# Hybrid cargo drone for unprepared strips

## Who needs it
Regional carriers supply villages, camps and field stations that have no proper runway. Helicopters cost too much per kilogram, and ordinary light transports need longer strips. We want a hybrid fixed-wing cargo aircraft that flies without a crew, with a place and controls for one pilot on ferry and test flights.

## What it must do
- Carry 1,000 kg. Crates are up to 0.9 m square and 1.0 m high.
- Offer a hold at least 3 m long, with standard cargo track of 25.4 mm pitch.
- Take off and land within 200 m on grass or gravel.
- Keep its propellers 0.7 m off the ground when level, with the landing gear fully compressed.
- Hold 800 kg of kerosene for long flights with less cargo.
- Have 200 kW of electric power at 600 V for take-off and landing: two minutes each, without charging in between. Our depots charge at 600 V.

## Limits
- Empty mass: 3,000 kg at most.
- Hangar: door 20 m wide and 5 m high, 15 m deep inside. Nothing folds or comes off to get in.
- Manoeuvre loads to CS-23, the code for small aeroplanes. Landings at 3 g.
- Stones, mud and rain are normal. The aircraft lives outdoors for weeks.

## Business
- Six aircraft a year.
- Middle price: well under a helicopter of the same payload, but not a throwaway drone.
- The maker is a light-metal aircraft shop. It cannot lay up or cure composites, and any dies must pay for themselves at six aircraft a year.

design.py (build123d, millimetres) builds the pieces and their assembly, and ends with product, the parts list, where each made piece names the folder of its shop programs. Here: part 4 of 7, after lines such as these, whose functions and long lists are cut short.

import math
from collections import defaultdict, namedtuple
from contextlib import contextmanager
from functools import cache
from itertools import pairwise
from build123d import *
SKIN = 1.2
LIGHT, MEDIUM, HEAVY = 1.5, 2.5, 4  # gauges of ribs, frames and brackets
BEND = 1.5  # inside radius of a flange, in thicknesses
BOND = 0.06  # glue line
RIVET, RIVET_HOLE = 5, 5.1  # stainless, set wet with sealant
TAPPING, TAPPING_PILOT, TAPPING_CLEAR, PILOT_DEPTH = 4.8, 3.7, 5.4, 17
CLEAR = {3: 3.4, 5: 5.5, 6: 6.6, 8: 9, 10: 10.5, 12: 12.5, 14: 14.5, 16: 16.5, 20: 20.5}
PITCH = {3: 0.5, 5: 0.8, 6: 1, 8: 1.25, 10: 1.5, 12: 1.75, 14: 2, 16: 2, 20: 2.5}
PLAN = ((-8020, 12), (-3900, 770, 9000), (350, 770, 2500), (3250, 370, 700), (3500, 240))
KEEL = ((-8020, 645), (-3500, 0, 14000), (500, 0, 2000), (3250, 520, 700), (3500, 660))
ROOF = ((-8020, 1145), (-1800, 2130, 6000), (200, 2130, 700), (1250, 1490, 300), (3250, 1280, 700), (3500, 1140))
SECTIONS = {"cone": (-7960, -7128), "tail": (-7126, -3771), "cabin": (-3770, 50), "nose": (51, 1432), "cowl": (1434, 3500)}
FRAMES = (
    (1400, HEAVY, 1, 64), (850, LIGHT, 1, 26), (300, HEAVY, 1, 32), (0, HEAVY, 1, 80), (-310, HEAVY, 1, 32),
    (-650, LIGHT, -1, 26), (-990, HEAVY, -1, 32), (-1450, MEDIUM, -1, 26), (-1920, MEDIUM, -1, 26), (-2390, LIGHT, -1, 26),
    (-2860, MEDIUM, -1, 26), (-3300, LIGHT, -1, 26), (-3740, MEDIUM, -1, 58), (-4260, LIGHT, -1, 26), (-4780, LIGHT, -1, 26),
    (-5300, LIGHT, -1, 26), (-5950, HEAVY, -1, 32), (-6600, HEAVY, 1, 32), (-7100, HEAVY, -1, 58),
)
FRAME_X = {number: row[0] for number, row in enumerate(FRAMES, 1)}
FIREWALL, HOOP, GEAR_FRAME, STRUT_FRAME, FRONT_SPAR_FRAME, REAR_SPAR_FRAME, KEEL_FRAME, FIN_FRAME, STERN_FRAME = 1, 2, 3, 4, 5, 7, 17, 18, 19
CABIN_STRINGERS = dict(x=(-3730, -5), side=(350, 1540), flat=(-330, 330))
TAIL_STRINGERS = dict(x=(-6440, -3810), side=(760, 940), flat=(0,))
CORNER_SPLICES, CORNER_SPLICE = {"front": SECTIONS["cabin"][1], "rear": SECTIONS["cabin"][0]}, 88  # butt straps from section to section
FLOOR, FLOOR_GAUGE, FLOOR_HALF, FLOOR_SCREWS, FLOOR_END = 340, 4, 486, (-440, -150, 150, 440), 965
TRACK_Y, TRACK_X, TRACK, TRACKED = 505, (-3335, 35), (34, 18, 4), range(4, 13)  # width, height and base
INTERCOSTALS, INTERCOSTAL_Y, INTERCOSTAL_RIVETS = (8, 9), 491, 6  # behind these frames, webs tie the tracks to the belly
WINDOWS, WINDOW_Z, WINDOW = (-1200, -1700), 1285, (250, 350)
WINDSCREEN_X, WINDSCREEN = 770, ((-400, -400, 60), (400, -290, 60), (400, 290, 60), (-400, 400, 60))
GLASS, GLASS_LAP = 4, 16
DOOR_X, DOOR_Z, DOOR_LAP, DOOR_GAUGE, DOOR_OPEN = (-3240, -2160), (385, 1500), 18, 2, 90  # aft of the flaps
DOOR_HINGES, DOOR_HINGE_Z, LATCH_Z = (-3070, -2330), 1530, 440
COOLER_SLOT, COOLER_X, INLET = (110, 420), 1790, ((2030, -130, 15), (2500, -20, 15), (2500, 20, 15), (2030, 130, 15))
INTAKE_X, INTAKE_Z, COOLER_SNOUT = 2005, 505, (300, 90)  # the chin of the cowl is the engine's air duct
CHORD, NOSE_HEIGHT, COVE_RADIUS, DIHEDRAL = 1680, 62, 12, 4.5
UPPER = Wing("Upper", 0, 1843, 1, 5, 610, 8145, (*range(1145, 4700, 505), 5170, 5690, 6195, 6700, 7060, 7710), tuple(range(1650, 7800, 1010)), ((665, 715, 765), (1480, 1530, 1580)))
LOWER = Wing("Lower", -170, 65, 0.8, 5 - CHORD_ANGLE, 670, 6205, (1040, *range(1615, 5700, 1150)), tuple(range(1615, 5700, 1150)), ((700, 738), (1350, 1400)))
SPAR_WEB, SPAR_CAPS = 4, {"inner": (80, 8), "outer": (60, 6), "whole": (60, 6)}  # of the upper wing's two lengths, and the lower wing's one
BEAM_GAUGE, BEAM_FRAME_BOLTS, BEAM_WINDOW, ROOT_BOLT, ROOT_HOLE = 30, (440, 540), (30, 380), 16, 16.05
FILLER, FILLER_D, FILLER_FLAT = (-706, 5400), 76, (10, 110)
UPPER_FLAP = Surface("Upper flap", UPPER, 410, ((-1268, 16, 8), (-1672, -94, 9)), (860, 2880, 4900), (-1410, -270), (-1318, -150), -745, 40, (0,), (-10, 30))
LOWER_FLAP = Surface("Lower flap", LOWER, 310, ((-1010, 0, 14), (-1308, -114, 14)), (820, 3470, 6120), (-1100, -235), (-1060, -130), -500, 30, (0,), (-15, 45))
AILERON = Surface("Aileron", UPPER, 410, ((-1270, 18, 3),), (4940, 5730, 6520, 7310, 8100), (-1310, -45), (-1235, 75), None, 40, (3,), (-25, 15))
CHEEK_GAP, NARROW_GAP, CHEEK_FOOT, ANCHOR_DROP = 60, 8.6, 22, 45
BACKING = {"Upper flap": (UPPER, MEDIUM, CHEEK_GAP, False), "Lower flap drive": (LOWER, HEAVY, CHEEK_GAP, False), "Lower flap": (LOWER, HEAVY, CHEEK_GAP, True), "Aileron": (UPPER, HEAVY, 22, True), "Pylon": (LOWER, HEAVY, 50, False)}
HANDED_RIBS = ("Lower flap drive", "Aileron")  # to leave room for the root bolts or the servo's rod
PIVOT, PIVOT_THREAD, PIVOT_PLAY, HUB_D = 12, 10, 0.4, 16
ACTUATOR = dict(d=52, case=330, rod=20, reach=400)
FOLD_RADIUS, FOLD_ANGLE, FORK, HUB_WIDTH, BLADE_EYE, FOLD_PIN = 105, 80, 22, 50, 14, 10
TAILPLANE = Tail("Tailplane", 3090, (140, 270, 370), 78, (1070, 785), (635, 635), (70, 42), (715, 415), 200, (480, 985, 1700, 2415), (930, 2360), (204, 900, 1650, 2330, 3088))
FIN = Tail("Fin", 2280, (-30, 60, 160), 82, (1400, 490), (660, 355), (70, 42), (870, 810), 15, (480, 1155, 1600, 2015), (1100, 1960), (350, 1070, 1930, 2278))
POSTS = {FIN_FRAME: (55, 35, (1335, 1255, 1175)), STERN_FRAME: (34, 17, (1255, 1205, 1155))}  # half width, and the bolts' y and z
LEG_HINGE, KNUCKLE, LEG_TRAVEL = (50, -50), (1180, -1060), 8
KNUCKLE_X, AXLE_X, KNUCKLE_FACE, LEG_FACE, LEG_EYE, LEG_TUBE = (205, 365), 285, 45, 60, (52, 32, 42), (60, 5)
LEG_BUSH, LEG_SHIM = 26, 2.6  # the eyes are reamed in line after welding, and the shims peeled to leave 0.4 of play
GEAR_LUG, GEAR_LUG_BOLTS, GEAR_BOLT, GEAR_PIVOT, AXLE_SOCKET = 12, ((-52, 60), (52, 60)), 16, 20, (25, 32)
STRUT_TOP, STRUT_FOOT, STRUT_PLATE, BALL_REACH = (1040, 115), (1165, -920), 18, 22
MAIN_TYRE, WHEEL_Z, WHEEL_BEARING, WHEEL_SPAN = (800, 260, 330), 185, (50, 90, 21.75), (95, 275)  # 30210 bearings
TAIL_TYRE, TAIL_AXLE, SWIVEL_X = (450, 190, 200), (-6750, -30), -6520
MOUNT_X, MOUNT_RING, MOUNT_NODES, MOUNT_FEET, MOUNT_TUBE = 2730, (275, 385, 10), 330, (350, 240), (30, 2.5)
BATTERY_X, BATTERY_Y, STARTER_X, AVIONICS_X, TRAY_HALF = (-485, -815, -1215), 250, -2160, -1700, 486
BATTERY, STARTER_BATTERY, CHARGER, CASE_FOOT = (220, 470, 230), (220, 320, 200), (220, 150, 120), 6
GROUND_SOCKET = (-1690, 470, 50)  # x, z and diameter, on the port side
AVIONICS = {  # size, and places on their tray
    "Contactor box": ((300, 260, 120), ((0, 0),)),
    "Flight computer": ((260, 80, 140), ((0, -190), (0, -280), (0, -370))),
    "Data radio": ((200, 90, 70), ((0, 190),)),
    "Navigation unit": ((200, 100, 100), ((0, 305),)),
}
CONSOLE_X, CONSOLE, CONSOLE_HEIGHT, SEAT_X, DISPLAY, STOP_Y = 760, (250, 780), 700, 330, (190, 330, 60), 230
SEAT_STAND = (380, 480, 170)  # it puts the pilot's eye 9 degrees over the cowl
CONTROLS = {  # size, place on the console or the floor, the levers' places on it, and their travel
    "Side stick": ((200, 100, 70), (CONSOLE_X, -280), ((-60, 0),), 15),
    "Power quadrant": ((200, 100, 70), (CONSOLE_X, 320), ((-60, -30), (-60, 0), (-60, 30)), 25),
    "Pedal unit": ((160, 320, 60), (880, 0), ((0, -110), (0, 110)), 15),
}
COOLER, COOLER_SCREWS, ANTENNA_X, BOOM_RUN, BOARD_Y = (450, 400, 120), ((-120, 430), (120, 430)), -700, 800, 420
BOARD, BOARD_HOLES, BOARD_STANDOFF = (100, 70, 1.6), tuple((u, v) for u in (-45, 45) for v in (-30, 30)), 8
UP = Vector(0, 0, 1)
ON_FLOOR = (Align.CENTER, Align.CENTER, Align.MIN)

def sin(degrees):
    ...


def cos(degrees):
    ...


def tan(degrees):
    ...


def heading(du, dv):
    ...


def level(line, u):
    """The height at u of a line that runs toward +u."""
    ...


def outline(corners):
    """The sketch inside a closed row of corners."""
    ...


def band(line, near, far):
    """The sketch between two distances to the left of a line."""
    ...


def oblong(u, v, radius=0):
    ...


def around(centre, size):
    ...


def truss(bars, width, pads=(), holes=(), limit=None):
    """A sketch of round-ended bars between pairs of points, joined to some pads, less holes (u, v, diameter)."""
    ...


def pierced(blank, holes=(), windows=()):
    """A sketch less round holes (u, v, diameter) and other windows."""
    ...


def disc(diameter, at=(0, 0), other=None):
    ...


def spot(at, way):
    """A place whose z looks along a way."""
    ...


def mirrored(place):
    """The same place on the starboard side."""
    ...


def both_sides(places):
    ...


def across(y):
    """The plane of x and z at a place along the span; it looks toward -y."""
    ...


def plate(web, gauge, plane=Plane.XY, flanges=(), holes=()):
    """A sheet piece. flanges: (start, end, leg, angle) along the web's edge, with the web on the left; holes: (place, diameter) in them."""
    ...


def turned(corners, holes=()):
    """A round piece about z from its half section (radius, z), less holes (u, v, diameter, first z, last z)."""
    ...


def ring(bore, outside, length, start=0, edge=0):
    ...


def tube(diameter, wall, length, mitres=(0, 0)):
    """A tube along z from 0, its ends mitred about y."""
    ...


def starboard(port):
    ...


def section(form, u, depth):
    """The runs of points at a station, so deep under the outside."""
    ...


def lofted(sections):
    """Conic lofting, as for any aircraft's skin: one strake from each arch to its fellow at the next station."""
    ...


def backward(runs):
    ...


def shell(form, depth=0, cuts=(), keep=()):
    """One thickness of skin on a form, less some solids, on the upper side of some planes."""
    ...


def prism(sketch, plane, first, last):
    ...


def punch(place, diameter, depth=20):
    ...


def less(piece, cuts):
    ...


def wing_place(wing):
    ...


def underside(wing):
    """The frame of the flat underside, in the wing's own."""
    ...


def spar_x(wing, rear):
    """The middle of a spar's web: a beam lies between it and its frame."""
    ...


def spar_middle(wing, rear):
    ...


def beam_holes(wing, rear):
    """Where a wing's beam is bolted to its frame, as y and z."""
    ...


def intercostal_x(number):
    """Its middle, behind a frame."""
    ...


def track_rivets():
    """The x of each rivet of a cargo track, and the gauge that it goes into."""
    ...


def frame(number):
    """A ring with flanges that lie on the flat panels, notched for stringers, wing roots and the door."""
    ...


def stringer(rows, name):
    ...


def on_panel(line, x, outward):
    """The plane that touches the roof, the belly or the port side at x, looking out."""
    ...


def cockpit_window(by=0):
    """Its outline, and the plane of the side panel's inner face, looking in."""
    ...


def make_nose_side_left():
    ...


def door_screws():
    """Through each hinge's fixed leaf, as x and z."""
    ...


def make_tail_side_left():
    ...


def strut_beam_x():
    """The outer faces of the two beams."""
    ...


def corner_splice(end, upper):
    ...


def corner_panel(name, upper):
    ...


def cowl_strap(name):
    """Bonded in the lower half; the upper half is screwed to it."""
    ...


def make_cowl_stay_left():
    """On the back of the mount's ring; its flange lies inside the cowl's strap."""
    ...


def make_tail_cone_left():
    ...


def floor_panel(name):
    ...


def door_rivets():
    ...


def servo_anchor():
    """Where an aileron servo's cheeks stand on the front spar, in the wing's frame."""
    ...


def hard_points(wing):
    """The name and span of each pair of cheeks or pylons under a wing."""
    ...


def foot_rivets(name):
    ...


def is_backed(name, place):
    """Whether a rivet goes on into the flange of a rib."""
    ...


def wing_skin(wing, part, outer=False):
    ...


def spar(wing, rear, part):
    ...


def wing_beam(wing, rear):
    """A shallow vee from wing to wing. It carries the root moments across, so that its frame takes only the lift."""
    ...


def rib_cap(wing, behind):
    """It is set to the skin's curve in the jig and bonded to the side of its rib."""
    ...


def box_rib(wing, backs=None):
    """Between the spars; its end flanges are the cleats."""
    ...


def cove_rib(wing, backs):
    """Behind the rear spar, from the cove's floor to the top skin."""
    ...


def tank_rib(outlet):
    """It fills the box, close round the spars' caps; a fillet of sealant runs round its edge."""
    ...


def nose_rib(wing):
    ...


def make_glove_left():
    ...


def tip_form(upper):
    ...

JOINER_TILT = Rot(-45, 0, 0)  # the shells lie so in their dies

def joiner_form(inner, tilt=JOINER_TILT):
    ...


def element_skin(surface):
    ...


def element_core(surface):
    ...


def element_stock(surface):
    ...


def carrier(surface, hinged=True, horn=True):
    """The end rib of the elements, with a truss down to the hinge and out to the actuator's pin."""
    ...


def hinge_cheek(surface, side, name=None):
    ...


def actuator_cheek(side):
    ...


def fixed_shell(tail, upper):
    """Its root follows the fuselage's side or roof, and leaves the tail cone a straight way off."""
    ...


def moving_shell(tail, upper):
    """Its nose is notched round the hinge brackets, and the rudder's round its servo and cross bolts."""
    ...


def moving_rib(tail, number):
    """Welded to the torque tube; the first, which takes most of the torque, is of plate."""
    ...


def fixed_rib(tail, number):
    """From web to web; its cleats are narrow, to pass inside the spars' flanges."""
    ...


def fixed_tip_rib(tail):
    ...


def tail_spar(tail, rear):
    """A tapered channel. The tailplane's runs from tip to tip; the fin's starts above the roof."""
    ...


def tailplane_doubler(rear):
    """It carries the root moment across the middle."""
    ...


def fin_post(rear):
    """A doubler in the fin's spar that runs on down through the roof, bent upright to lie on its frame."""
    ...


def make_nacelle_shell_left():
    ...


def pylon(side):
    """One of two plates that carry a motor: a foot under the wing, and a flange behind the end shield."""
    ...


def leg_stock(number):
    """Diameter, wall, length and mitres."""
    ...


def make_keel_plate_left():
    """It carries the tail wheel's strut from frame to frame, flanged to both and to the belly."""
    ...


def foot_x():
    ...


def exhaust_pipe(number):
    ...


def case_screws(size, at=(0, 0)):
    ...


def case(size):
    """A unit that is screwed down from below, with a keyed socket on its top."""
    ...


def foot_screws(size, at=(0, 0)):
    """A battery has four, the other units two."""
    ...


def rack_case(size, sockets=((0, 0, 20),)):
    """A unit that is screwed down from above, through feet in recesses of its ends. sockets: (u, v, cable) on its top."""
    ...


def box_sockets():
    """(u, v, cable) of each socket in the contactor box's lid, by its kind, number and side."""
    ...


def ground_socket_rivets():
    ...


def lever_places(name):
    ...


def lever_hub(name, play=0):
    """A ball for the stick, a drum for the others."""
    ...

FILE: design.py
def control_case(name):
    return less(case(CONTROLS[name][0]), [place * lever_hub(name, 0.05) for place in lever_places(name)])


def control_lever(name):
    reach, grip = {"Side stick": (170, (34, 30, 110)), "Power quadrant": (120, (30, 22, 26)), "Pedal unit": (300, (14, 90, 150))}[name]
    with BuildPart() as lever:
        with Locations((0, 0, reach - grip[2])):
            Box(*grip, align=ON_FLOOR)
        fillet(lever.edges(), 5)
        Cylinder(4.5, reach - 10, align=ON_FLOOR)
        add(lever_hub(name))
    return lever.part


def tray(length, holes):
    half = length / 2
    web = pierced(oblong((-half, half), (-TRAY_HALF, TRAY_HALF)), holes)
    return plate(web, MEDIUM, flanges=[((half, -TRAY_HALF), (half, TRAY_HALF), 35, 90), ((-half, TRAY_HALF), (-half, -TRAY_HALF), 35, 90)])


def make_battery_tray():
    return tray(BATTERY[0] + 4, [(*point, CLEAR[8]) for size, y in ((BATTERY, BATTERY_Y), (CHARGER, 0), (BATTERY, -BATTERY_Y)) for point in foot_screws(size, (0, y))])


def make_avionics_tray():
    holes = [(*point, CLEAR[8]) for size, spots in AVIONICS.values() for at in spots for point in foot_screws(size, at)]
    return tray(320, holes + [(u, BOARD_Y + v, 4.2) for u, v in BOARD_HOLES])


def make_stop_board():
    return plate(pierced(oblong(around(0, BOARD[0]), around(0, BOARD[1])), [(u, v, 3.2) for u, v in BOARD_HOLES]), BOARD[2])


def desk(size, top, holes):
    """A hat of sheet that stands on the feet of its two legs."""
    half, bend = size[1] / 2, BEND * MEDIUM
    line = ((-half - 35, MEDIUM), (-half, MEDIUM, bend), (-half, top, bend + MEDIUM), (half, top, bend + MEDIUM), (half, MEDIUM, bend), (half + 35, MEDIUM))
    with BuildPart() as hat:
        extrude(Plane.YZ * band(line, 0, -MEDIUM), amount=size[0] / 2, both=True)
        add([punch(Pos(u, v, top), diameter) for u, v, diameter in holes] + [punch(Pos(*point), RIVET_HOLE) for point in desk_rivets(size)], mode=Mode.SUBTRACT)
    return hat.part


def make_console():
    """Over the pilot's knees."""
    units = [(DISPLAY, 0), *((CONTROLS[name][0], CONTROLS[name][1][1]) for name in ("Side stick", "Power quadrant"))]
    return desk(CONSOLE, CONSOLE_HEIGHT, [(0, STOP_Y, 22.3), *((*point, CLEAR[8]) for size, y in units for point in case_screws(size, (0, y)))])


def make_seat_stand():
    return desk(SEAT_STAND, SEAT_STAND[2], [(*point, CLEAR[8]) for point in seat_screws()])


def desk_rivets(size):
    return [(u, side * (size[1] / 2 + 22)) for u in ((-90, 40) if size is CONSOLE else (-170, -130, 130, 170)) for side in (1, -1)]


def make_stop_button():
    return turned(((0, -45), (11, -45), (11, 0), (15, 0), (15, 8), (9, 8), (9, 18), (20, 18), (20, 30, 8), (0, 30)))


def make_stop_button_nut():
    return ring(22, 30, 6)


def make_seat():
    corners = ((-190, 0), (170, 0), (130, 350, 20), (230, 360, 20), (230, 450, 40), (-140, 420, 40), (-190, 1040, 30), (-270, 1040, 30), (-230, 350, 40), (-150, 340, 20))
    with BuildPart() as seat:
        extrude(Plane.XZ * outline(corners), amount=220, both=True)
        extrude(Plane.XZ * oblong((-115, 95), (40, 310), 40), amount=220, both=True, mode=Mode.SUBTRACT)
        with Locations(*seat_screws()):
            Cylinder(4, 24, align=ON_FLOOR, mode=Mode.SUBTRACT)
    return seat.part


def seat_screws():
    return [(u, v) for u in (-150, 130) for v in (-180, 180)]


def make_cargo_track():
    """Seat and cargo track, 25.4 pitch, riveted through the floor of its slot."""
    width, top, base = TRACK
    side = ((width / 2, 0), (width / 2, top), (5.5, top), (5.5, top - 4), (10.5, top - 4), (10.5, base))
    with BuildPart() as track:
        add(prism(outline(side + tuple((-u, v) for u, v in side[::-1])), Plane.YZ, *TRACK_X))
        with Locations(*((x, 0, base) for x, _ in track_rivets())):
            Hole(RIVET_HOLE / 2)
    return track.part


def hinge_leaf(face, z, knuckles, rivets):
    """About the pin along x; the fuselage's side lies at y = -12."""
    with BuildPart() as leaf:
        extrude(across(face) * pierced(oblong((-50, 50), z, 4), [(u, rivets, RIVET_HOLE) for u in (-30, 30)]), amount=HEAVY, dir=(0, 1, 0))
        for first, last in knuckles:
            add(prism(truss([((0, 0), (face + 5, math.copysign(15, rivets)))], 10, [disc(16)], [(0, 0, 6.1)] * (len(knuckles) > 1)), Plane.YZ, first, last))
        if len(knuckles) == 1:
            add(prism(disc(6), Plane.YZ, -50, 50))
    return leaf.part


def make_door_hinge_fixed():
    return hinge_leaf(-12, (12, 56), ((-50, -20.2), (20.2, 50)), door_screws()[0][1] - DOOR_HINGE_Z)


def make_door_hinge_moving():
    return hinge_leaf(-12 + 0.1 + DOOR_GAUGE, (-72, -14), ((-20, 20),), door_rivets()[0][1] - DOOR_HINGE_Z)


def make_latch_body():
    """On the door's inner face; z looks into the cabin."""
    return turned(((7.05, -3), (8.95, -3), (8.95, 0), (26, 0), (26, 3), (16, 5), (16, 20), (7.05, 20)))


def latch_square():
    return prism(oblong(around(0, 8), around(0, 8)), Plane.XY, -26, -9)


def make_latch_tongue():
    reach = LATCH_Z - DOOR_Z[0] + 8
    with BuildPart() as tongue:
        add(latch_square())
        add(turned(((0, -9), (8.5, -9), (8.5, -3.2), (7, -3.2), (7, 22), (0, 22))))
        extrude(Plane.XY.offset(20.2) * truss([((0, reach), (0, -70))], 22), amount=6, dir=UP)
        extrude(Plane.XY.offset(SKIN + 0.15) * disc(14, (0, reach)), amount=20, dir=UP)
    return tongue.part


def make_latch_handle():
    """Outside, on the spindle's square."""
    with BuildPart() as handle:
        extrude(Plane.XY.offset(-28) * truss([((0, 0), (-110, 0))], 22), amount=10, dir=UP)
        add(prism(disc(20), Plane.XY, -19, -9))
        add(latch_square(), mode=Mode.SUBTRACT)
    return handle.part


def make_oil_cooler():
    with BuildPart() as cooler:
        extrude(Plane.YZ * oblong(around(0, COOLER[1]), around(COOLER_SCREWS[0][1], COOLER[2]), 10), amount=COOLER[0], dir=(1, 0, 0))
        extrude(Plane.YZ * oblong(around(0, COOLER_SNOUT[0]), around(COOLER_SCREWS[0][1], COOLER_SNOUT[1]), 10), amount=INTAKE_X - 4 - foot_x(), dir=(1, 0, 0))  # fan and inlet
        extrude(Plane.XY.offset(COOLER_SCREWS[0][1]) * oblong(around(COOLER_X - foot_x(), COOLER_SLOT[0]), around(0, COOLER[1] - 30), 15), amount=COOLER_SCREWS[0][1] - level(KEEL, COOLER_X) - 18, dir=-UP)  # outlet
        for y, z in COOLER_SCREWS:
            add(punch(spot((0, y, z), (1, 0, 0)), 8, 44), mode=Mode.SUBTRACT)
    return cooler.part


def make_filler_cap():
    return turned(((0, -25), (FILLER_D / 2 - 0.5, -25), (FILLER_D / 2 - 0.5, BOND), (52, BOND), (50, 3), (34, 3), (34, 6, 2), (0, 6)))


def make_lamp():
    return turned(((0, 0), (18, 0), (18, 42, 17), (0, 42)))


def make_antenna():
    return turned(((0, 0), (60, 0), (52, 26, 16), (0, 30)))


def boom_place():
    point = joiner_form(False, Location())[0]
    here = point(BOOM_RUN, 0.2)
    outward = (point(BOOM_RUN, 0.21) - point(BOOM_RUN, 0.19)).cross(point(BOOM_RUN + 1, 0.2) - point(BOOM_RUN - 1, 0.2)).normalized()
    outward *= math.copysign(1, outward.Y)
    return Plane(here + outward * 0.15, x_dir=Vector(1, 0, 0) - outward * outward.X, z_dir=outward).location


def make_air_data_boom():
    """Its foot is bedded to the starboard joiner's skin."""
    form = joiner_form(False, Location())
    skin = lofted([section(form, run, -BOND) + backward(section(form, run, 8)) for run in form[1] if abs(run - BOOM_RUN) < 60])
    bed = starboard(boom_place().inverse() * skin)
    with BuildPart() as boom:
        extrude(Plane.XY.offset(-6) * disc(70, other=16), amount=116, dir=UP)
        add(bed, mode=Mode.SUBTRACT)
        with Locations(Pos(0, 0, 105) * Rot(0, 90 - 7, 0) * Pos(0, 0, -50)):
            Cylinder(10, 480, align=ON_FLOOR)
    return boom.part


# Standard parts

HEAD = {8: (13, 5.3), 10: (16, 6.4), 12: (18, 7.5), 14: (21, 8.8), 16: (24, 10), 20: (30, 12.5)}  # ISO 4017: across flats, height
LOCK_NUT = {8: (6.8, 9.2), 10: (8.4, 11.4), 12: (10.8, 14.4), 16: (14.8, 19.6), 20: (18, 24)}  # ISO 7040: hexagon, whole height


def hexagon(flats):
    with BuildSketch() as sketch:
        RegularPolygon(flats / 2, 6, major_radius=False)
    return sketch.sketch


def hex_bolt(size, length):
    with BuildPart() as bolt:
        extrude(hexagon(HEAD[size][0]), amount=HEAD[size][1])
        extrude(disc(size), amount=-length)
    return bolt.part


def lock_nut(size):
    with BuildPart() as nut:
        extrude(hexagon(HEAD[size][0]), amount=LOCK_NUT[size][0])
        extrude(disc(0.9 * HEAD[size][0]), amount=LOCK_NUT[size][1])
        Hole(size / 2)
    return nut.part


def make_hub_nut():
    return prism(pierced(hexagon(HEAD[20][0]), [(0, 0, 20)]), Plane.XY, 0, 10)


def socket_screw(corners, socket, top):
    with BuildPart() as screw:
        add(turned(corners))
        extrude(Plane.XY.offset(top) * hexagon(socket), amount=-0.6 * socket, mode=Mode.SUBTRACT)
    return screw.part


def shoulder_bolt(shoulder, length, thread, thread_length):
    """The end of the shoulder, which seats, is z = 0."""
    head, top = 0.75 * shoulder, length + 0.65 * shoulder
    corners = ((0, -thread_length), (thread / 2, -thread_length), (thread / 2, 0), (shoulder / 2 - 0.01, 0), (shoulder / 2 - 0.01, length), (head, length), (head, top), (0, top))
    return socket_screw(corners, shoulder / 2, top)


def make_spinner_screw():
    return socket_screw(((0, -20), (3, -20), (3, 0), (5, 0), (5, 6), (0, 6)), 5, 6)


def make_board_screw():
    return turned(((0, -6), (1.5, -6), (1.5, 0), (2.8, 0), (2.8, 2.4), (0, 2.4)))


def make_hatch_screw():
    return turned(((0, -10), (2.5, -10), (2.5, 0), (4.75, 0), (4.75, 3.7), (0, 3.7)))


def make_root_bolt():
    return hex_bolt(ROOT_BOLT, 60)


def make_standoff():
    return ring(3, 4.2, BOARD_STANDOFF + 2)


def make_tapping_screw():
    return turned(((0, -16), (TAPPING / 2, -16), (TAPPING / 2, 0), (4.55, 0), (4.55, 3.98), (0, 3.98)))


def rivet(grip):
    radius, head, high = RIVET / 2, 0.875 * RIVET, 0.6 * RIVET
    return turned(((0, -grip - high), (radius, -grip - high), (head, -grip - 0.3 * high), (head, -grip), (radius, -grip), (radius, 0), (head, 0), (head, 0.3 * high), (radius, high), (0, high)))


# One function for each piece that is one of a family


def make_frame_1():
    return frame(1)


def make_frame_2():
    return frame(2)


def make_frame_3():
    return frame(3)


def make_frame_4():
    return frame(4)


def make_frame_5():
    return frame(5)


def make_frame_6():
    return frame(6)


def make_frame_7():
    return frame(7)


def make_frame_8():
    return frame(8)


def make_frame_9():
    return frame(9)


def make_frame_10():
    return frame(10)


def make_frame_11():
    return frame(11)


def make_frame_12():
    return frame(12)


def make_frame_13():
    return frame(13)


def make_frame_14():
    return frame(14)


def make_frame_15():
    return frame(15)


def make_frame_16():
    return frame(16)


def make_frame_17():
    return frame(17)


def make_frame_18():
    return frame(18)


def make_frame_19():
    return frame(19)


def make_nose_side_right():
    return starboard(make_nose_side_left())


@cache
def make_nose_lower_corner_left():
    return corner_panel("nose", False)


def make_nose_lower_corner_right():
    return starboard(make_nose_lower_corner_left())


@cache
def make_nose_upper_corner_left():
    return corner_panel("nose", True)


def make_nose_upper_corner_right():
    return starboard(make_nose_upper_corner_left())


@cache
def make_cabin_lower_corner_left():
    return corner_panel("cabin", False)


def make_cabin_lower_corner_right():
    return starboard(make_cabin_lower_corner_left())


@cache
def make_cabin_upper_corner_left():
    return corner_panel("cabin", True)


def make_cabin_upper_corner_right():
    return starboard(make_cabin_upper_corner_left())


def make_cabin_belly_stringer():
    return stringer(CABIN_STRINGERS, "belly")


def make_cabin_side_stringer():
    return stringer(CABIN_STRINGERS, "side")


def make_cabin_roof_stringer():
    return stringer(CABIN_STRINGERS, "roof")


def make_tail_side_right():
    return starboard(make_tail_side_left())


@cache
def make_tail_lower_corner_left():
    return corner_panel("tail", False)


def make_tail_lower_corner_right():
    return starboard(make_tail_lower_corner_left())


@cache
def make_tail_upper_corner_left():
    return corner_panel("tail", True)


def make_tail_upper_corner_right():
    return starboard(make_tail_upper_corner_left())


def make_tail_belly_stringer():
    return stringer(TAIL_STRINGERS, "belly")


def make_tail_side_stringer():
    return stringer(TAIL_STRINGERS, "side")


def make_tail_roof_stringer():
    return stringer(TAIL_STRINGERS, "roof")


def make_tail_cone_right():
    return starboard(make_tail_cone_left())


def make_cockpit_floor():
    return floor_panel("cockpit")


def make_front_floor():
    return floor_panel("front")


def make_middle_floor():
    return floor_panel("middle")


def make_rear_floor():
    return floor_panel("rear")


@cache
def make_upper_wing_bottom_skin_left():
    return wing_skin(UPPER, "bottom")


def make_upper_wing_bottom_skin_right():
    return starboard(make_upper_wing_bottom_skin_left())


@cache
def make_outer_wing_bottom_skin_left():
    return wing_skin(UPPER, "bottom", outer=True)


def make_outer_wing_bottom_skin_right():
    return starboard(make_outer_wing_bottom_skin_left())


@cache
def make_upper_wing_cove_left():
    return wing_skin(UPPER, "cove")


def make_upper_wing_cove_right():
    return starboard(make_upper_wing_cove_left())

@cache
def make_outer_wing_cove_left():
    return wing_skin(UPPER, "cove", outer=True)


def make_outer_wing_cove_right():
    return starboard(make_outer_wing_cove_left())


def make_upper_wing_nose_skin():
    return wing_skin(UPPER, "nose")


def make_outer_wing_nose_skin():
    return wing_skin(UPPER, "nose", outer=True)


@cache
def make_upper_wing_top_skin_left():
    return wing_skin(UPPER, "top")


def make_upper_wing_top_skin_right():
    return starboard(make_upper_wing_top_skin_left())


def make_outer_wing_top_skin():
    return wing_skin(UPPER, "top", outer=True)


@cache
def make_upper_front_spar_inner_left():
    return spar(UPPER, False, "inner")


def make_upper_front_spar_inner_right():
    return starboard(make_upper_front_spar_inner_left())


@cache
def make_upper_front_spar_outer_left():
    return spar(UPPER, False, "outer")


def make_upper_front_spar_outer_right():
    return starboard(make_upper_front_spar_outer_left())


@cache
def make_upper_rear_spar_inner_left():
    return spar(UPPER, True, "inner")


def make_upper_rear_spar_inner_right():
    return starboard(make_upper_rear_spar_inner_left())


@cache
def make_upper_rear_spar_outer_left():
    return spar(UPPER, True, "outer")


def make_upper_rear_spar_outer_right():
    return starboard(make_upper_rear_spar_outer_left())


def make_upper_rib_cap():
    return rib_cap(UPPER, False)


def make_lower_rib_cap():
    return rib_cap(LOWER, False)


def make_upper_cove_cap():
    return rib_cap(UPPER, True)


def make_lower_cove_cap():
    return rib_cap(LOWER, True)


def make_upper_wing_rib():
    return box_rib(UPPER)


def make_upper_wing_nose_rib():
    return nose_rib(UPPER)


@cache
def make_lower_wing_bottom_skin_left():
    return wing_skin(LOWER, "bottom")


def make_lower_wing_bottom_skin_right():
    return starboard(make_lower_wing_bottom_skin_left())


@cache
def make_lower_wing_cove_left():
    return wing_skin(LOWER, "cove")


def make_lower_wing_cove_right():
    return starboard(make_lower_wing_cove_left())


def make_lower_wing_nose_skin():
    return wing_skin(LOWER, "nose")


def make_lower_wing_top_skin():
    return wing_skin(LOWER, "top")


@cache
def make_lower_front_spar_left():
    return spar(LOWER, False, "whole")


def make_lower_front_spar_right():
    return starboard(make_lower_front_spar_left())


@cache
def make_lower_rear_spar_left():
    return spar(LOWER, True, "whole")


def make_lower_rear_spar_right():
    return starboard(make_lower_rear_spar_left())


def make_lower_wing_rib():
    return box_rib(LOWER)


def make_lower_wing_nose_rib():
    return nose_rib(LOWER)


def make_tank_rib():
    return tank_rib(outlet=False)


def make_glove_right():
    return starboard(make_glove_left())


@cache
def make_tip_upper_shell_left():
    return shell(tip_form(True))


def make_tip_upper_shell_right():
    return starboard(make_tip_upper_shell_left())


@cache
def make_tip_lower_shell_left():
    return shell(tip_form(False))


def make_tip_lower_shell_right():
    return starboard(make_tip_lower_shell_left())


@cache
def make_joiner_inner_shell_left():
    return shell(joiner_form(True))


def make_joiner_inner_shell_right():
    return starboard(make_joiner_inner_shell_left())


@cache
def make_joiner_outer_shell_left():
    return shell(joiner_form(False))


def make_joiner_outer_shell_right():
    return starboard(shell(joiner_form(False), cuts=[punch(JOINER_TILT * boom_place(), 10)]))


def make_upper_flap_skin():
    return element_skin(UPPER_FLAP)


def make_upper_flap_core():
    return element_core(UPPER_FLAP)


def make_upper_flap_tube():
    return tube(*element_stock(UPPER_FLAP))


def make_upper_flap_carrier():
    return carrier(UPPER_FLAP, horn=False)


def make_upper_flap_horn_carrier():
    return carrier(UPPER_FLAP)


def make_upper_flap_cheek_left():
    return hinge_cheek(UPPER_FLAP, 1)


def make_upper_flap_cheek_right():
    return hinge_cheek(UPPER_FLAP, -1)


def make_lower_flap_skin():
    return element_skin(LOWER_FLAP)


def make_lower_flap_core():
    return element_core(LOWER_FLAP)


def make_lower_flap_tube():
    return tube(*element_stock(LOWER_FLAP))


def make_lower_flap_carrier():
    return carrier(LOWER_FLAP, horn=False)


def make_lower_flap_horn_carrier():
    return carrier(LOWER_FLAP)


def make_lower_flap_cheek_left():
    return hinge_cheek(LOWER_FLAP, 1)


def make_lower_flap_cheek_right():
    return hinge_cheek(LOWER_FLAP, -1)


def make_aileron_skin():
    return element_skin(AILERON)


def make_aileron_core():
    return element_core(AILERON)


def make_aileron_tube():
    return tube(*element_stock(AILERON))


def make_aileron_carrier():
    return carrier(AILERON, horn=False)


def make_aileron_horn_carrier():
    return carrier(AILERON)


def make_aileron_cheek_left():
    return hinge_cheek(AILERON, 1)


def make_aileron_cheek_right():
    return hinge_cheek(AILERON, -1)


def make_aileron_end_rib():
    return carrier(AILERON, hinged=False, horn=False)


def make_actuator_cheek_left():
    return actuator_cheek(1)


def make_pylon_left():
    return pylon(1)


def make_actuator_cheek_right():
    return actuator_cheek(-1)


def make_pylon_right():
    return pylon(-1)


def make_tailplane_shell_a():
    return fixed_shell(TAILPLANE, True)


def make_elevator_shell_a():
    return moving_shell(TAILPLANE, True)


def make_tailplane_shell_b():
    return fixed_shell(TAILPLANE, False)


def make_elevator_shell_b():
    return moving_shell(TAILPLANE, False)


def make_tailplane_rib_1():
    return fixed_rib(TAILPLANE, 1)


def make_tailplane_rib_2():
    return fixed_rib(TAILPLANE, 2)


def make_tailplane_rib_3():
    return fixed_rib(TAILPLANE, 3)


def make_tailplane_rib_4():
    return fixed_rib(TAILPLANE, 4)


def make_elevator_rib_1():
    return moving_rib(TAILPLANE, 1)


def make_elevator_rib_2():
    return moving_rib(TAILPLANE, 2)


def make_elevator_rib_3():
    return moving_rib(TAILPLANE, 3)


def make_elevator_rib_4():
    return moving_rib(TAILPLANE, 4)


def make_elevator_rib_5():
    return moving_rib(TAILPLANE, 5)


def make_tailplane_tip_rib():
    return fixed_tip_rib(TAILPLANE)


def make_tailplane_front_spar():
    return tail_spar(TAILPLANE, False)


def make_tailplane_rear_spar():
    return tail_spar(TAILPLANE, True)


def make_fin_shell_a():
    return fixed_shell(FIN, True)


def make_rudder_shell_a():
    return moving_shell(FIN, True)


def make_fin_shell_b():
    return fixed_shell(FIN, False)


def make_rudder_shell_b():
    return moving_shell(FIN, False)


def make_fin_rib_1():
    return fixed_rib(FIN, 1)


def make_fin_rib_2():
    return fixed_rib(FIN, 2)


def make_fin_rib_3():
    return fixed_rib(FIN, 3)


def make_rudder_rib_1():
    return moving_rib(FIN, 1)


def make_rudder_rib_2():
    return moving_rib(FIN, 2)


def make_rudder_rib_3():
    return moving_rib(FIN, 3)


def make_rudder_rib_4():
    return moving_rib(FIN, 4)


def make_fin_tip_rib():
    return fixed_tip_rib(FIN)


def make_fin_front_spar():
    return tail_spar(FIN, False)


def make_fin_rear_spar():
    return tail_spar(FIN, True)


def make_nacelle_shell_right():
    return starboard(make_nacelle_shell_left())


def make_front_leg_tube():
    return tube(*leg_stock(GEAR_FRAME))


def make_rear_leg_tube():
    return tube(*leg_stock(FRONT_SPAR_FRAME))


def make_exhaust_pipe_1():
    return exhaust_pipe(1)


def make_exhaust_pipe_2():
    return exhaust_pipe(2)


def make_exhaust_pipe_3():
    return exhaust_pipe(3)


def make_blade_pin():
    return shoulder_bolt(FOLD_PIN, (HUB_WIDTH + FORK) / 2 + 0.2, 8, 13)


def make_long_hinge_bolt():
    return shoulder_bolt(PIVOT, CHEEK_GAP + HEAVY + 0.2, PIVOT_THREAD, 18)


def make_short_hinge_bolt():
    return shoulder_bolt(PIVOT, NARROW_GAP + HEAVY + 0.2, PIVOT_THREAD, 18)


def make_leg_bolt():
    return shoulder_bolt(GEAR_PIVOT, LEG_EYE[0] + LEG_SHIM + PIVOT_PLAY, GEAR_BOLT, 36)


def make_propulsion_battery():
    return rack_case(BATTERY)


def make_starter_battery():
    return rack_case(STARTER_BATTERY)


def make_contactor_box():
    return rack_case(AVIONICS["Contactor box"][0], box_sockets().values())


def make_flight_computer():
    return rack_case(AVIONICS["Flight computer"][0])


def make_data_radio():
    return rack_case(AVIONICS["Data radio"][0], ((0, 0, 20), (60, 0, 6)))


def make_navigation_unit():
    return rack_case(AVIONICS["Navigation unit"][0])


def make_display():
    return case(DISPLAY)


def make_upper_front_beam():
    return wing_beam(UPPER, False)


def make_upper_rear_beam():
    return wing_beam(UPPER, True)


def make_lower_front_beam():
    return wing_beam(LOWER, False)


def make_lower_rear_beam():
    return wing_beam(LOWER, True)


@cache
def make_rear_upper_splice_left():
    return corner_splice("rear", True)


def make_rear_upper_splice_right():
    return starboard(make_rear_upper_splice_left())


@cache
def make_rear_lower_splice_left():
    return corner_splice("rear", False)


def make_rear_lower_splice_right():
    return starboard(make_rear_lower_splice_left())


@cache
def make_front_upper_splice_left():
    return corner_splice("front", True)


def make_front_upper_splice_right():
    return starboard(make_front_upper_splice_left())


@cache
def make_front_lower_splice_left():
    return corner_splice("front", False)


def make_front_lower_splice_right():
    return starboard(make_front_lower_splice_left())


def make_rear_cowl_strap():
    return cowl_strap("rear")


def make_front_cowl_strap():
    return cowl_strap("front")


def make_cowl_stay_right():
    return starboard(make_cowl_stay_left())


def make_aft_floor():
    return floor_panel("aft")


def make_root_tank_rib():
    return tank_rib(outlet=True)


def make_upper_flap_rib():
    return box_rib(UPPER, "Upper flap")


@cache
def make_lower_flap_drive_rib_left():
    return box_rib(LOWER, "Lower flap drive")


def make_lower_flap_drive_rib_right():
    return starboard(make_lower_flap_drive_rib_left())


def make_pylon_rib():
    return box_rib(LOWER, "Pylon")


def make_lower_flap_rib():
    return cove_rib(LOWER, "Lower flap")


@cache
def make_aileron_rib_left():
    return cove_rib(UPPER, "Aileron")


def make_aileron_rib_right():
    return starboard(make_aileron_rib_left())


def make_lower_flap_drive_cheek_right():
    return hinge_cheek(LOWER_FLAP, -1, "Lower flap drive")


@cache
def make_lower_flap_drive_cheek_left():
    return hinge_cheek(LOWER_FLAP, 1, "Lower flap drive")


def make_tailplane_front_doubler():
    return tailplane_doubler(False)


def make_fin_front_post():
    return fin_post(False)


def make_tailplane_rear_doubler():
    return tailplane_doubler(True)


def make_fin_rear_post():
    return fin_post(True)


def make_fin_rib_4():
    return fixed_rib(FIN, 4)


def make_keel_plate_right():
    return starboard(make_keel_plate_left())


def make_charger():
    return rack_case(CHARGER, ((0, -20, 14), (0, 20, 12)))


# Putting it together

HERE, FORWARD, PORT = Location(), Vector(1, 0, 0), Vector(0, 1, 0)
SPANWISE, ATHWART = Rot(-90, 0, 0), Rot(0, 0, 90)  # they turn a piece's z, or its x, along y
SIDES = {1: "left", -1: "right"}


def stance():
    """Nose up, on all three tyres."""
    run, rise = AXLE_X - TAIL_AXLE[0], TAIL_AXLE[1] - KNUCKLE[1]
    angle = heading(run, rise) + math.degrees(math.asin((MAIN_TYRE[0] - TAIL_TYRE[0]) / 2 / math.hypot(run, rise)))
    return Pos(0, 0, MAIN_TYRE[0] / 2 - AXLE_X * sin(angle) - KNUCKLE[1] * cos(angle)) * Rot(0, -angle, 0)


class Layout:
    """Every copy's place and body, the joins and joints, and the order in which it all goes together."""

    def __init__(self):
        self.places, self.bodies = defaultdict(list), defaultdict(list, airframe=[])
        self.joins, self.joints, self.loops, self.drives, self.stops, self.cables, self.order = [], [], [], [], [], [], []
        self.stance, self.frame, self.side, self.body, self.way_in = stance(), HERE, 1, "airframe", None

    @contextmanager
    def within(self, place=HERE, side=None, body=None, handed=True, way_in=None):
        """Work in another frame, on the other side or on another body. What isn't handed is only moved to starboard, not mirrored.
        way_in gives, for a point, the moves by which fasteners get there from outside."""
        before = self.frame, self.side, self.body, self.way_in
        self.frame, self.side, self.body, self.way_in = self.frame * place, side or self.side, body or self.body, way_in or self.way_in
        if not handed and self.side < 0:
            self.frame, self.side = mirrored(self.frame), 1
        yield
        self.frame, self.side, self.body, self.way_in = before

    @contextmanager
    def group(self, name, *path):
        """Build something aside, then bring it in; the path runs from its place outward."""
        outer, self.order = self.order, []
        yield
        outer.append({"group": name, "steps": self.order})
        self.order = outer
        self.step(["@" + name], *path)

    def world(self, place):
        place = self.frame * place
        return self.stance * (place if self.side > 0 else mirrored(place))

    def point(self, at=(0, 0, 0)):
        return [round(value, 4) for value in self.world(Pos(at)).position]

    def way(self, way):
        return [round(value, 7) for value in self.world(Pos(way)).position - self.world(HERE).position]

    def hand(self, name):
        return f"{name} {SIDES[self.side]}"

    def step(self, copies, *path):
        if len(path) == 1:
            self.order.append({"put": copies, "from": self.way(path[0].normalized()), "travel": round(path[0].length)})
        else:
            self.order.append({"put": copies, **({"path": [self.way(move) for move in path]} if path else {})})

    def put(self, name, places=HERE, onto=(), how="glue", body=None):
        copies = []
        for place in places if isinstance(places, list) else [places]:
            self.places[name].append(self.world(place))
            copies.append(f"{name}-{len(self.places[name])}")
        if (body or self.body) != "airframe":
            self.bodies[body or self.body] += copies
        self.join(copies, onto, how)
        return copies

    def join(self, copies, onto, how="glue"):
        self.joins += [[copy, other, how] for copy in copies for other in onto]

    def fit(self, name, places=HERE, way=None, onto=(), how="glue", body=None):
        """Place copies, and bring them in by one straight move."""
        copies = self.put(name, places, onto, how, body)
        self.step(copies, *([] if way is None else [way]))
        return copies

    def drive_in(self, name, places, travel, body=None):
        """Fasteners that come along their own z."""
        ways, copies = defaultdict(list), []
        for place in places:
            ways[tuple(round(value, 5) for value in Plane(place).z_dir)].append(place)
        for way, alike in ways.items():
            start = sum((place.position for place in alike), Vector()) / len(alike) + Vector(way) * travel
            copies += self.put(name, alike, body=body)
            self.step(copies[-len(alike) :], Vector(way) * travel, *(self.way_in(start) if self.way_in else ()))
        return copies

    def by_the_door(self, start):
        """Clear of the frames' flanges, to the middle of the cabin, along it and out."""
        x, y, z = start
        clear = min((x + way * reach for reach in (0.01, 30, 60, 90) for way in (1, -1) if all(abs(x + way * reach - at - turn * wide / 2) > 35 + wide / 2 for at, _, turn, wide in FRAMES)), key=lambda u: abs(u - x))
        moves = Vector(clear - x, 0, 0), Vector(0, -y, 950 - z), Vector(sum(DOOR_X) / 2 - clear, 0, 0), PORT * self.side * 1500, -FORWARD * 1500
        return [move for move in moves if move.length > 1]

    def screw(self, places, size, length):
        self.drive_in(f"Bolt M{size}x{length}", places, length + 2)

    def nut(self, places, size, grip):
        return self.drive_in(f"Nut M{size}", [place * Pos(0, 0, -grip) * Rot(180, 0, 0) for place in places], 2 * size + 2)

    def bolt(self, places, size, grip, anchored=()):
        """Where no spanner gets at them later, the nuts are bonded to what they lie on."""
        length = 5 * math.ceil((grip + LOCK_NUT[size][1] + PITCH[size]) / 5)
        self.screw(places, size, length if length <= 70 else 10 * math.ceil(length / 10))
        self.join(self.nut(places, size, grip), anchored)

    def rivet(self, places, grip, onto):
        self.join(self.drive_in(f"Rivet {RIVET}x{math.ceil(round(10 * grip, 6)) / 10:g}", places, grip + 10), onto, "stake")

    def pivot(self, at, gap, body=None):
        """A shoulder bolt along y, through a pair of cheeks or a clevis."""
        with self.within(Pos(at[0], -gap / 2, at[1]) * SPANWISE, body=body):
            self.drive_in("Long hinge bolt" if gap == CHEEK_GAP else "Short hinge bolt", [HERE], gap + 30)
            self.nut([HERE], PIVOT_THREAD, HEAVY)

    def joint(self, name, on, at=(0, 0, 0), axis=UP, kind="hinge", **more):
        turn = 1 if kind == "slide" else self.side
        self.joints.append({"name": name, "type": kind, "on": on, "moves": name, "at": self.point(at), "axis": self.way(axis * turn), **more})

    def corners(self, *points):
        return [(self.body, Vector(self.point(point))) for point in points]

    def cable(self, kind, *stretches):
        """Straight from corner to corner, and round each at four diameters."""
        (bodies, points), through = zip(*(corner for corners in stretches for corner in corners)), []
        ways = [(b - a).normalized() for a, b in pairwise(points)]
        room = [(b - a).length * (0.9 if k in (0, len(ways) - 1) else 0.48) for k, (a, b) in enumerate(pairwise(points))]
        through.append((bodies[0], points[0], ways[0]))
        for k, (into, out) in enumerate(pairwise(ways), 1):
            reach = min(max(4 * kind[0] * tan(into.get_angle(out) / 2), kind[0]), room[k - 1], room[k])
            through += [(bodies[k], points[k] - into * reach, into), (bodies[k], points[k] + out * reach, out)]
        through.append((bodies[-1], points[-1], ways[-1]))
        self.cables.append({"d": kind[0], "finish": kind[1], "through": [[body, [round(v, 2) for v in at], [round(v, 4) for v in way]] for body, at, way in through]})

    def drive(self, joint, by, rated, peak, speed, brake=False):
        self.drives.append({"joint": joint, "by": by, "rated": rated, "peak": peak, "speed": speed, "brake": brake})


def the_frame(number):
    return [f"Frame {number}-1"]


def up_the_wing():
    """The way that a cabin side comes off, over the beams of both wings."""
    return PORT * 40, Vector(0, cos(DIHEDRAL), sin(DIHEDRAL)) * 1000


def root_bolts(wing, rear, cluster):
    """Their heads lie inside the box; in the aircraft's frame."""
    inward = FORWARD if rear else -FORWARD
    return [wing_place(wing) * spot(Vector(spar_x(wing, rear), span, spar_middle(wing, rear)) + inward * SPAR_WEB / 2, inward) for span in cluster]


def fit_spar_frame(rig, number):
    """With both its beams, which carry the nuts of the wings' root bolts."""
    rear = number == REAR_SPAR_FRAME
    way = 1 if rear else -1
    with rig.group(f"frame {number}", UP * 2300):
        ring_frame = rig.fit(f"Frame {number}")
        for wing in (UPPER, LOWER):
            beam = rig.fit(f"{wing.name} {'rear' if rear else 'front'} beam", Pos(FRAME_X[number] + way * BEAM_GAUGE / 2, 0, wing.z) * ATHWART, FORWARD * way * 100, ring_frame)
            rig.bolt(both_sides([spot((FRAME_X[number] + way * BEAM_GAUGE, y, z), FORWARD * way) for y, z in beam_holes(wing, rear)]), ROOT_BOLT, BEAM_GAUGE + HEAVY)
            rig.join(rig.nut(both_sides(root_bolts(wing, rear, sum(wing.root_bolts, ()))), ROOT_BOLT, SPAR_WEB + BEAM_GAUGE), beam)
    return ring_frame


def fit_cabin_side(rig, belly, frames):
    """With its two corners and their splices. Returns the side, the corners, and the splices by their end and corner."""
    splices, corners = {}, []
    doorway = [frames[number][0] for number in frames if rig.side > 0 and DOOR_X[0] < FRAME_X[number] < DOOR_X[1]]
    with rig.group(rig.hand("cabin side"), *up_the_wing()):
        panel = rig.fit(rig.hand("Cabin side"), onto=[copy for copies in frames.values() for copy in copies if copy not in doorway])
        rig.fit("Cabin side stringer", [Pos(0, 0, z) * Rot(90 - 90 * rig.side, 0, 0) for z in CABIN_STRINGERS["side"]], -PORT * 100, panel)
        inside = level(PLAN, 0) - SKIN
        rig.fit("Cabin window", [Pos(x, inside - GLASS / 2, 0) for x in WINDOWS], -PORT * 50, panel)
        if rig.side > 0:
            rig.fit("Door post", Pos(DOOR_X[1] + 40, inside, sum(CABIN_STRINGERS["side"]) / 2) * Rot(0, 90, 0), -PORT * 60, panel)
            x, z, _ = GROUND_SOCKET
            rig.fit("Ground socket", Pos(x, inside + SKIN, z), PORT * 70)
            rig.rivet([spot((u, inside + SKIN + HEAVY, v), PORT) for u, v in ground_socket_rivets()], HEAVY + SKIN, panel)
        for corner, way in (("lower", -1), ("upper", 1)):
            corners += rig.fit(rig.hand(f"Cabin {corner} corner"), HERE, UP * way * 500, panel + belly * (way < 0))
            for end in CORNER_SPLICES:
                splices[end, corner] = rig.fit(rig.hand(f"{end.capitalize()} {corner} splice"), HERE, Vector(0, -60, -way * 60), corners[-1:])
    return panel, corners, splices


def fit_cabin(rig, numbers):
    """The middle section, from the belly up. Returns its splices."""
    belly, frames, splices, tops, webs = rig.fit("Cabin belly"), {}, {}, [], []
    rig.fit("Cabin belly stringer", [Pos(0, y, 0) for y in CABIN_STRINGERS["flat"]], UP * 100, belly)
    for number in numbers:
        frames[number] = fit_spar_frame(rig, number) if number in (FRONT_SPAR_FRAME, REAR_SPAR_FRAME) else rig.fit(f"Frame {number}", HERE, UP * 2300)
        rig.join(frames[number], belly + webs)
        webs = rig.fit("Intercostal", [Pos(intercostal_x(number), 0, 0) * Rot(0, 0, turn) for turn in (0, 180)], Vector(-100, 0, 20), belly + frames[number]) if number in INTERCOSTALS else []
    for side in SIDES:
        with rig.within(side=side):
            track = rig.fit("Cargo track", Pos(0, TRACK_Y, FLOOR), FORWARD * (TRACK_X[1] - TRACK_X[0] + 100))
            for gauge in (LIGHT, MEDIUM, HEAVY):
                rig.rivet([Pos(x, TRACK_Y, FLOOR + TRACK[2]) for x, under in track_rivets() if under == gauge], TRACK[2] + gauge, track)
            for way in (1, -1):
                rig.fit("Strut packer", Pos(sum(strut_beam_x()) / 2 + way * (BALL_REACH + HEAVY / 2) / 2, 0, 0) * ATHWART, FORWARD * way * 100, frames[STRUT_FRAME])
    for side in SIDES:
        with rig.within(side=side):
            _, corners, splices[side] = fit_cabin_side(rig, belly, frames)
            tops += corners[1:]
    with rig.group("cabin roof", UP * 300):
        roof = rig.fit("Cabin roof", onto=tops + [copy for copies in frames.values() for copy in copies])
        rig.fit("Cabin roof stringer", [Pos(0, y, 0) for y in CABIN_STRINGERS["flat"]], -UP * 100, roof)
        rig.fit("Antenna", Pos(ANTENNA_X, 0, level(ROOF, 0)), UP * 50, roof)
    return splices


def fit_section(rig, name, numbers, stringers=None):
    """The nose or the tail, from the belly up. Returns its flat panels, and its sides and corners by name."""
    title, panels, posts = name.capitalize(), {}, []
    belly = rig.fit(f"{title} belly")
    if name == "tail":
        guard = on_panel(KEEL, SWIVEL_X, -1).offset(BOND)
        rig.fit("Strut guard", guard.location, guard.z_dir * 50, belly)
    for side in SIDES:
        with rig.within(side=side):
            panels["lower", side] = rig.fit(rig.hand(f"{title} lower corner"), HERE, UP * 500, belly)
    if stringers:
        rig.fit(f"{title} belly stringer", [Pos(0, y, 0) for y in stringers["flat"]], UP * 100, belly)
    frames = {number: rig.fit(f"Frame {number}", HERE, UP * 2300, belly) for number in numbers if number not in (KEEL_FRAME, FIN_FRAME)}
    if name == "tail":
        frames |= fit_keel(rig, belly)
        fit_tail_strut(rig)
        panels["servo"] = fit_elevator_servo(rig)
    else:
        posts = rig.fit("Engine longeron", [Pos(0, side * MOUNT_FEET[1], 0) for side in SIDES], UP * 1500, belly + frames[FIREWALL])
    ribs = [copy for copies in frames.values() for copy in copies]
    for side in SIDES:
        with rig.within(side=side), rig.group(rig.hand(f"{name} side"), PORT * 400):
            panel = panels[side] = rig.fit(rig.hand(f"{title} side"), onto=panels["lower", side] + ribs)
            if stringers:
                rig.fit(f"{title} side stringer", [Pos(0, 0, z) * Rot(90 - 90 * side, 0, 0) for z in stringers["side"]], -PORT * 100, panel)
            if name == "nose":
                rig.fit("Cockpit window", cockpit_window()[1].offset(GLASS / 2).location * SPANWISE, -PORT * 50, panel)
        with rig.within(side=side):
            panels["upper", side] = rig.fit(rig.hand(f"{title} upper corner"), HERE, UP * 500, panel)
    with rig.group(f"{name} roof", UP * 300):
        roof = rig.fit(f"{title} roof", onto=panels["upper", 1] + panels["upper", -1] + posts + [frames[number][0] for number in numbers if number not in (HOOP, *POSTS)])
        if stringers:
            rig.fit(f"{title} roof stringer", [Pos(0, y, 0) for y in stringers["flat"]], -UP * 100, roof)
        if name == "nose":
            rig.fit("Windscreen", on_panel(ROOF, WINDSCREEN_X, 1).offset(-SKIN - GLASS).location, -UP * 50, roof)
    return belly + panels[1] + panels[-1] + roof, panels


def fit_fuselage(rig):
    numbers = lambda name: [number for number, x in FRAME_X.items() if SECTIONS[name][0] < x < SECTIONS[name][1]]
    splices = fit_cabin(rig, numbers("cabin"))
    for name, end, way, stringers in (("nose", "front", 1, None), ("tail", "rear", -1, TAIL_STRINGERS)):
        with rig.group(name, FORWARD * way * 300):
            skins, panels = fit_section(rig, name, numbers(name), stringers)
        rig.join(skins, the_frame(numbers("cabin")[0 if way > 0 else -1]))
        for side in SIDES:
            for corner in ("lower", "upper"):
                rig.join(panels[corner, side], splices[side][end, corner])
    return panels["servo"]


def fit_actuator(rig, name, kind, anchor, horn, surface, way):
    """Its trunnion turns between two cheeks, and its clevis takes the horn. Returns case and rod."""
    aim = Rot(0, -heading(horn[0] - anchor[0], horn[1] - anchor[1]), 0)
    parts = rig.put(f"{kind} case", Pos(anchor[0], 0, anchor[1]) * aim, body=f"{name} case") + rig.put(f"{kind} rod", Pos(horn[0], 0, horn[1]) * aim, body=f"{name} rod")
    rig.step(parts, way)
    rig.pivot(anchor, CHEEK_GAP)
    rig.joint(f"{name} case", "airframe", (anchor[0], 0, anchor[1]), PORT)
    with rig.within(Pos(anchor[0], 0, anchor[1]) * aim):
        rig.joint(f"{name} rod", f"{name} case", (ACTUATOR["case"], 0, 0), FORWARD, "slide")
    rig.loops.append({"between": [f"{name} rod", surface], "at": rig.point((horn[0], 0, horn[1])), "axis": rig.way(PORT)})
    return parts


def fit_cheeks(rig, name, grip, onto):
    """Bonded and riveted."""
    for side in SIDES:
        cheek = rig.fit(f"{name} cheek {SIDES[side]}", HERE, -UP * 60, onto)
        rivet_foot(rig, name, side, grip, cheek)


def rivet_foot(rig, name, side, grip, foot):
    places = [place for place in foot_rivets(name) if place.position.Y * side > 0]
    backed = [place for place in places if name in BACKING and is_backed(name, place)]
    rig.rivet([place for place in places if place not in backed], grip, foot)
    if backed:
        rig.rivet(backed, grip + BOND + BACKING[name][1], foot)


def rib_pitch(name):
    return 2 * max(place.position.Y for place in foot_rivets(name))


def put_backing(rig, wing, behind):
    """The pairs of ribs in a wing's box, or those behind it. Returns their copies by span."""
    ribs = {}
    for name, span in hard_points(wing):
        if BACKING[name][3] == behind:
            with rig.within(Pos(0, span, 0), handed=False):
                if name in HANDED_RIBS:
                    ribs[span] = [copy for side in SIDES.values() for copy in rig.put(f"{name} rib {side}")]
                else:
                    ribs[span] = rig.put(f"{name} rib", [HERE, Pos(0, -rib_pitch(name), 0)])
    return ribs


def anchor_of(surface):
    """Its actuator's trunnion, in the underside frame."""
    if surface is AILERON:
        return tuple((underside(UPPER).inverse() * servo_anchor() * Pos(0, 0, -ANCHOR_DROP)).position)[::2]
    return surface.anchor, -ANCHOR_DROP


def actuator_name(rig, surface, k):
    return f"{rig.hand(surface.name.lower())} {'servo' if surface is AILERON else 'actuator'} {k + 1}"


def fit_actuators(rig, surface):
    servos, name, kind = [], rig.hand(surface.name.lower()), "Servo" if surface is AILERON else "Flap actuator"
    for k in surface.driven:
        label = actuator_name(rig, surface, k)
        with rig.within(Pos(0, surface.stations[k], 0), handed=False):
            servos += fit_actuator(rig, label, kind, anchor_of(surface), surface.horn, name, UP * (300 if surface is AILERON else -300))
    return servos
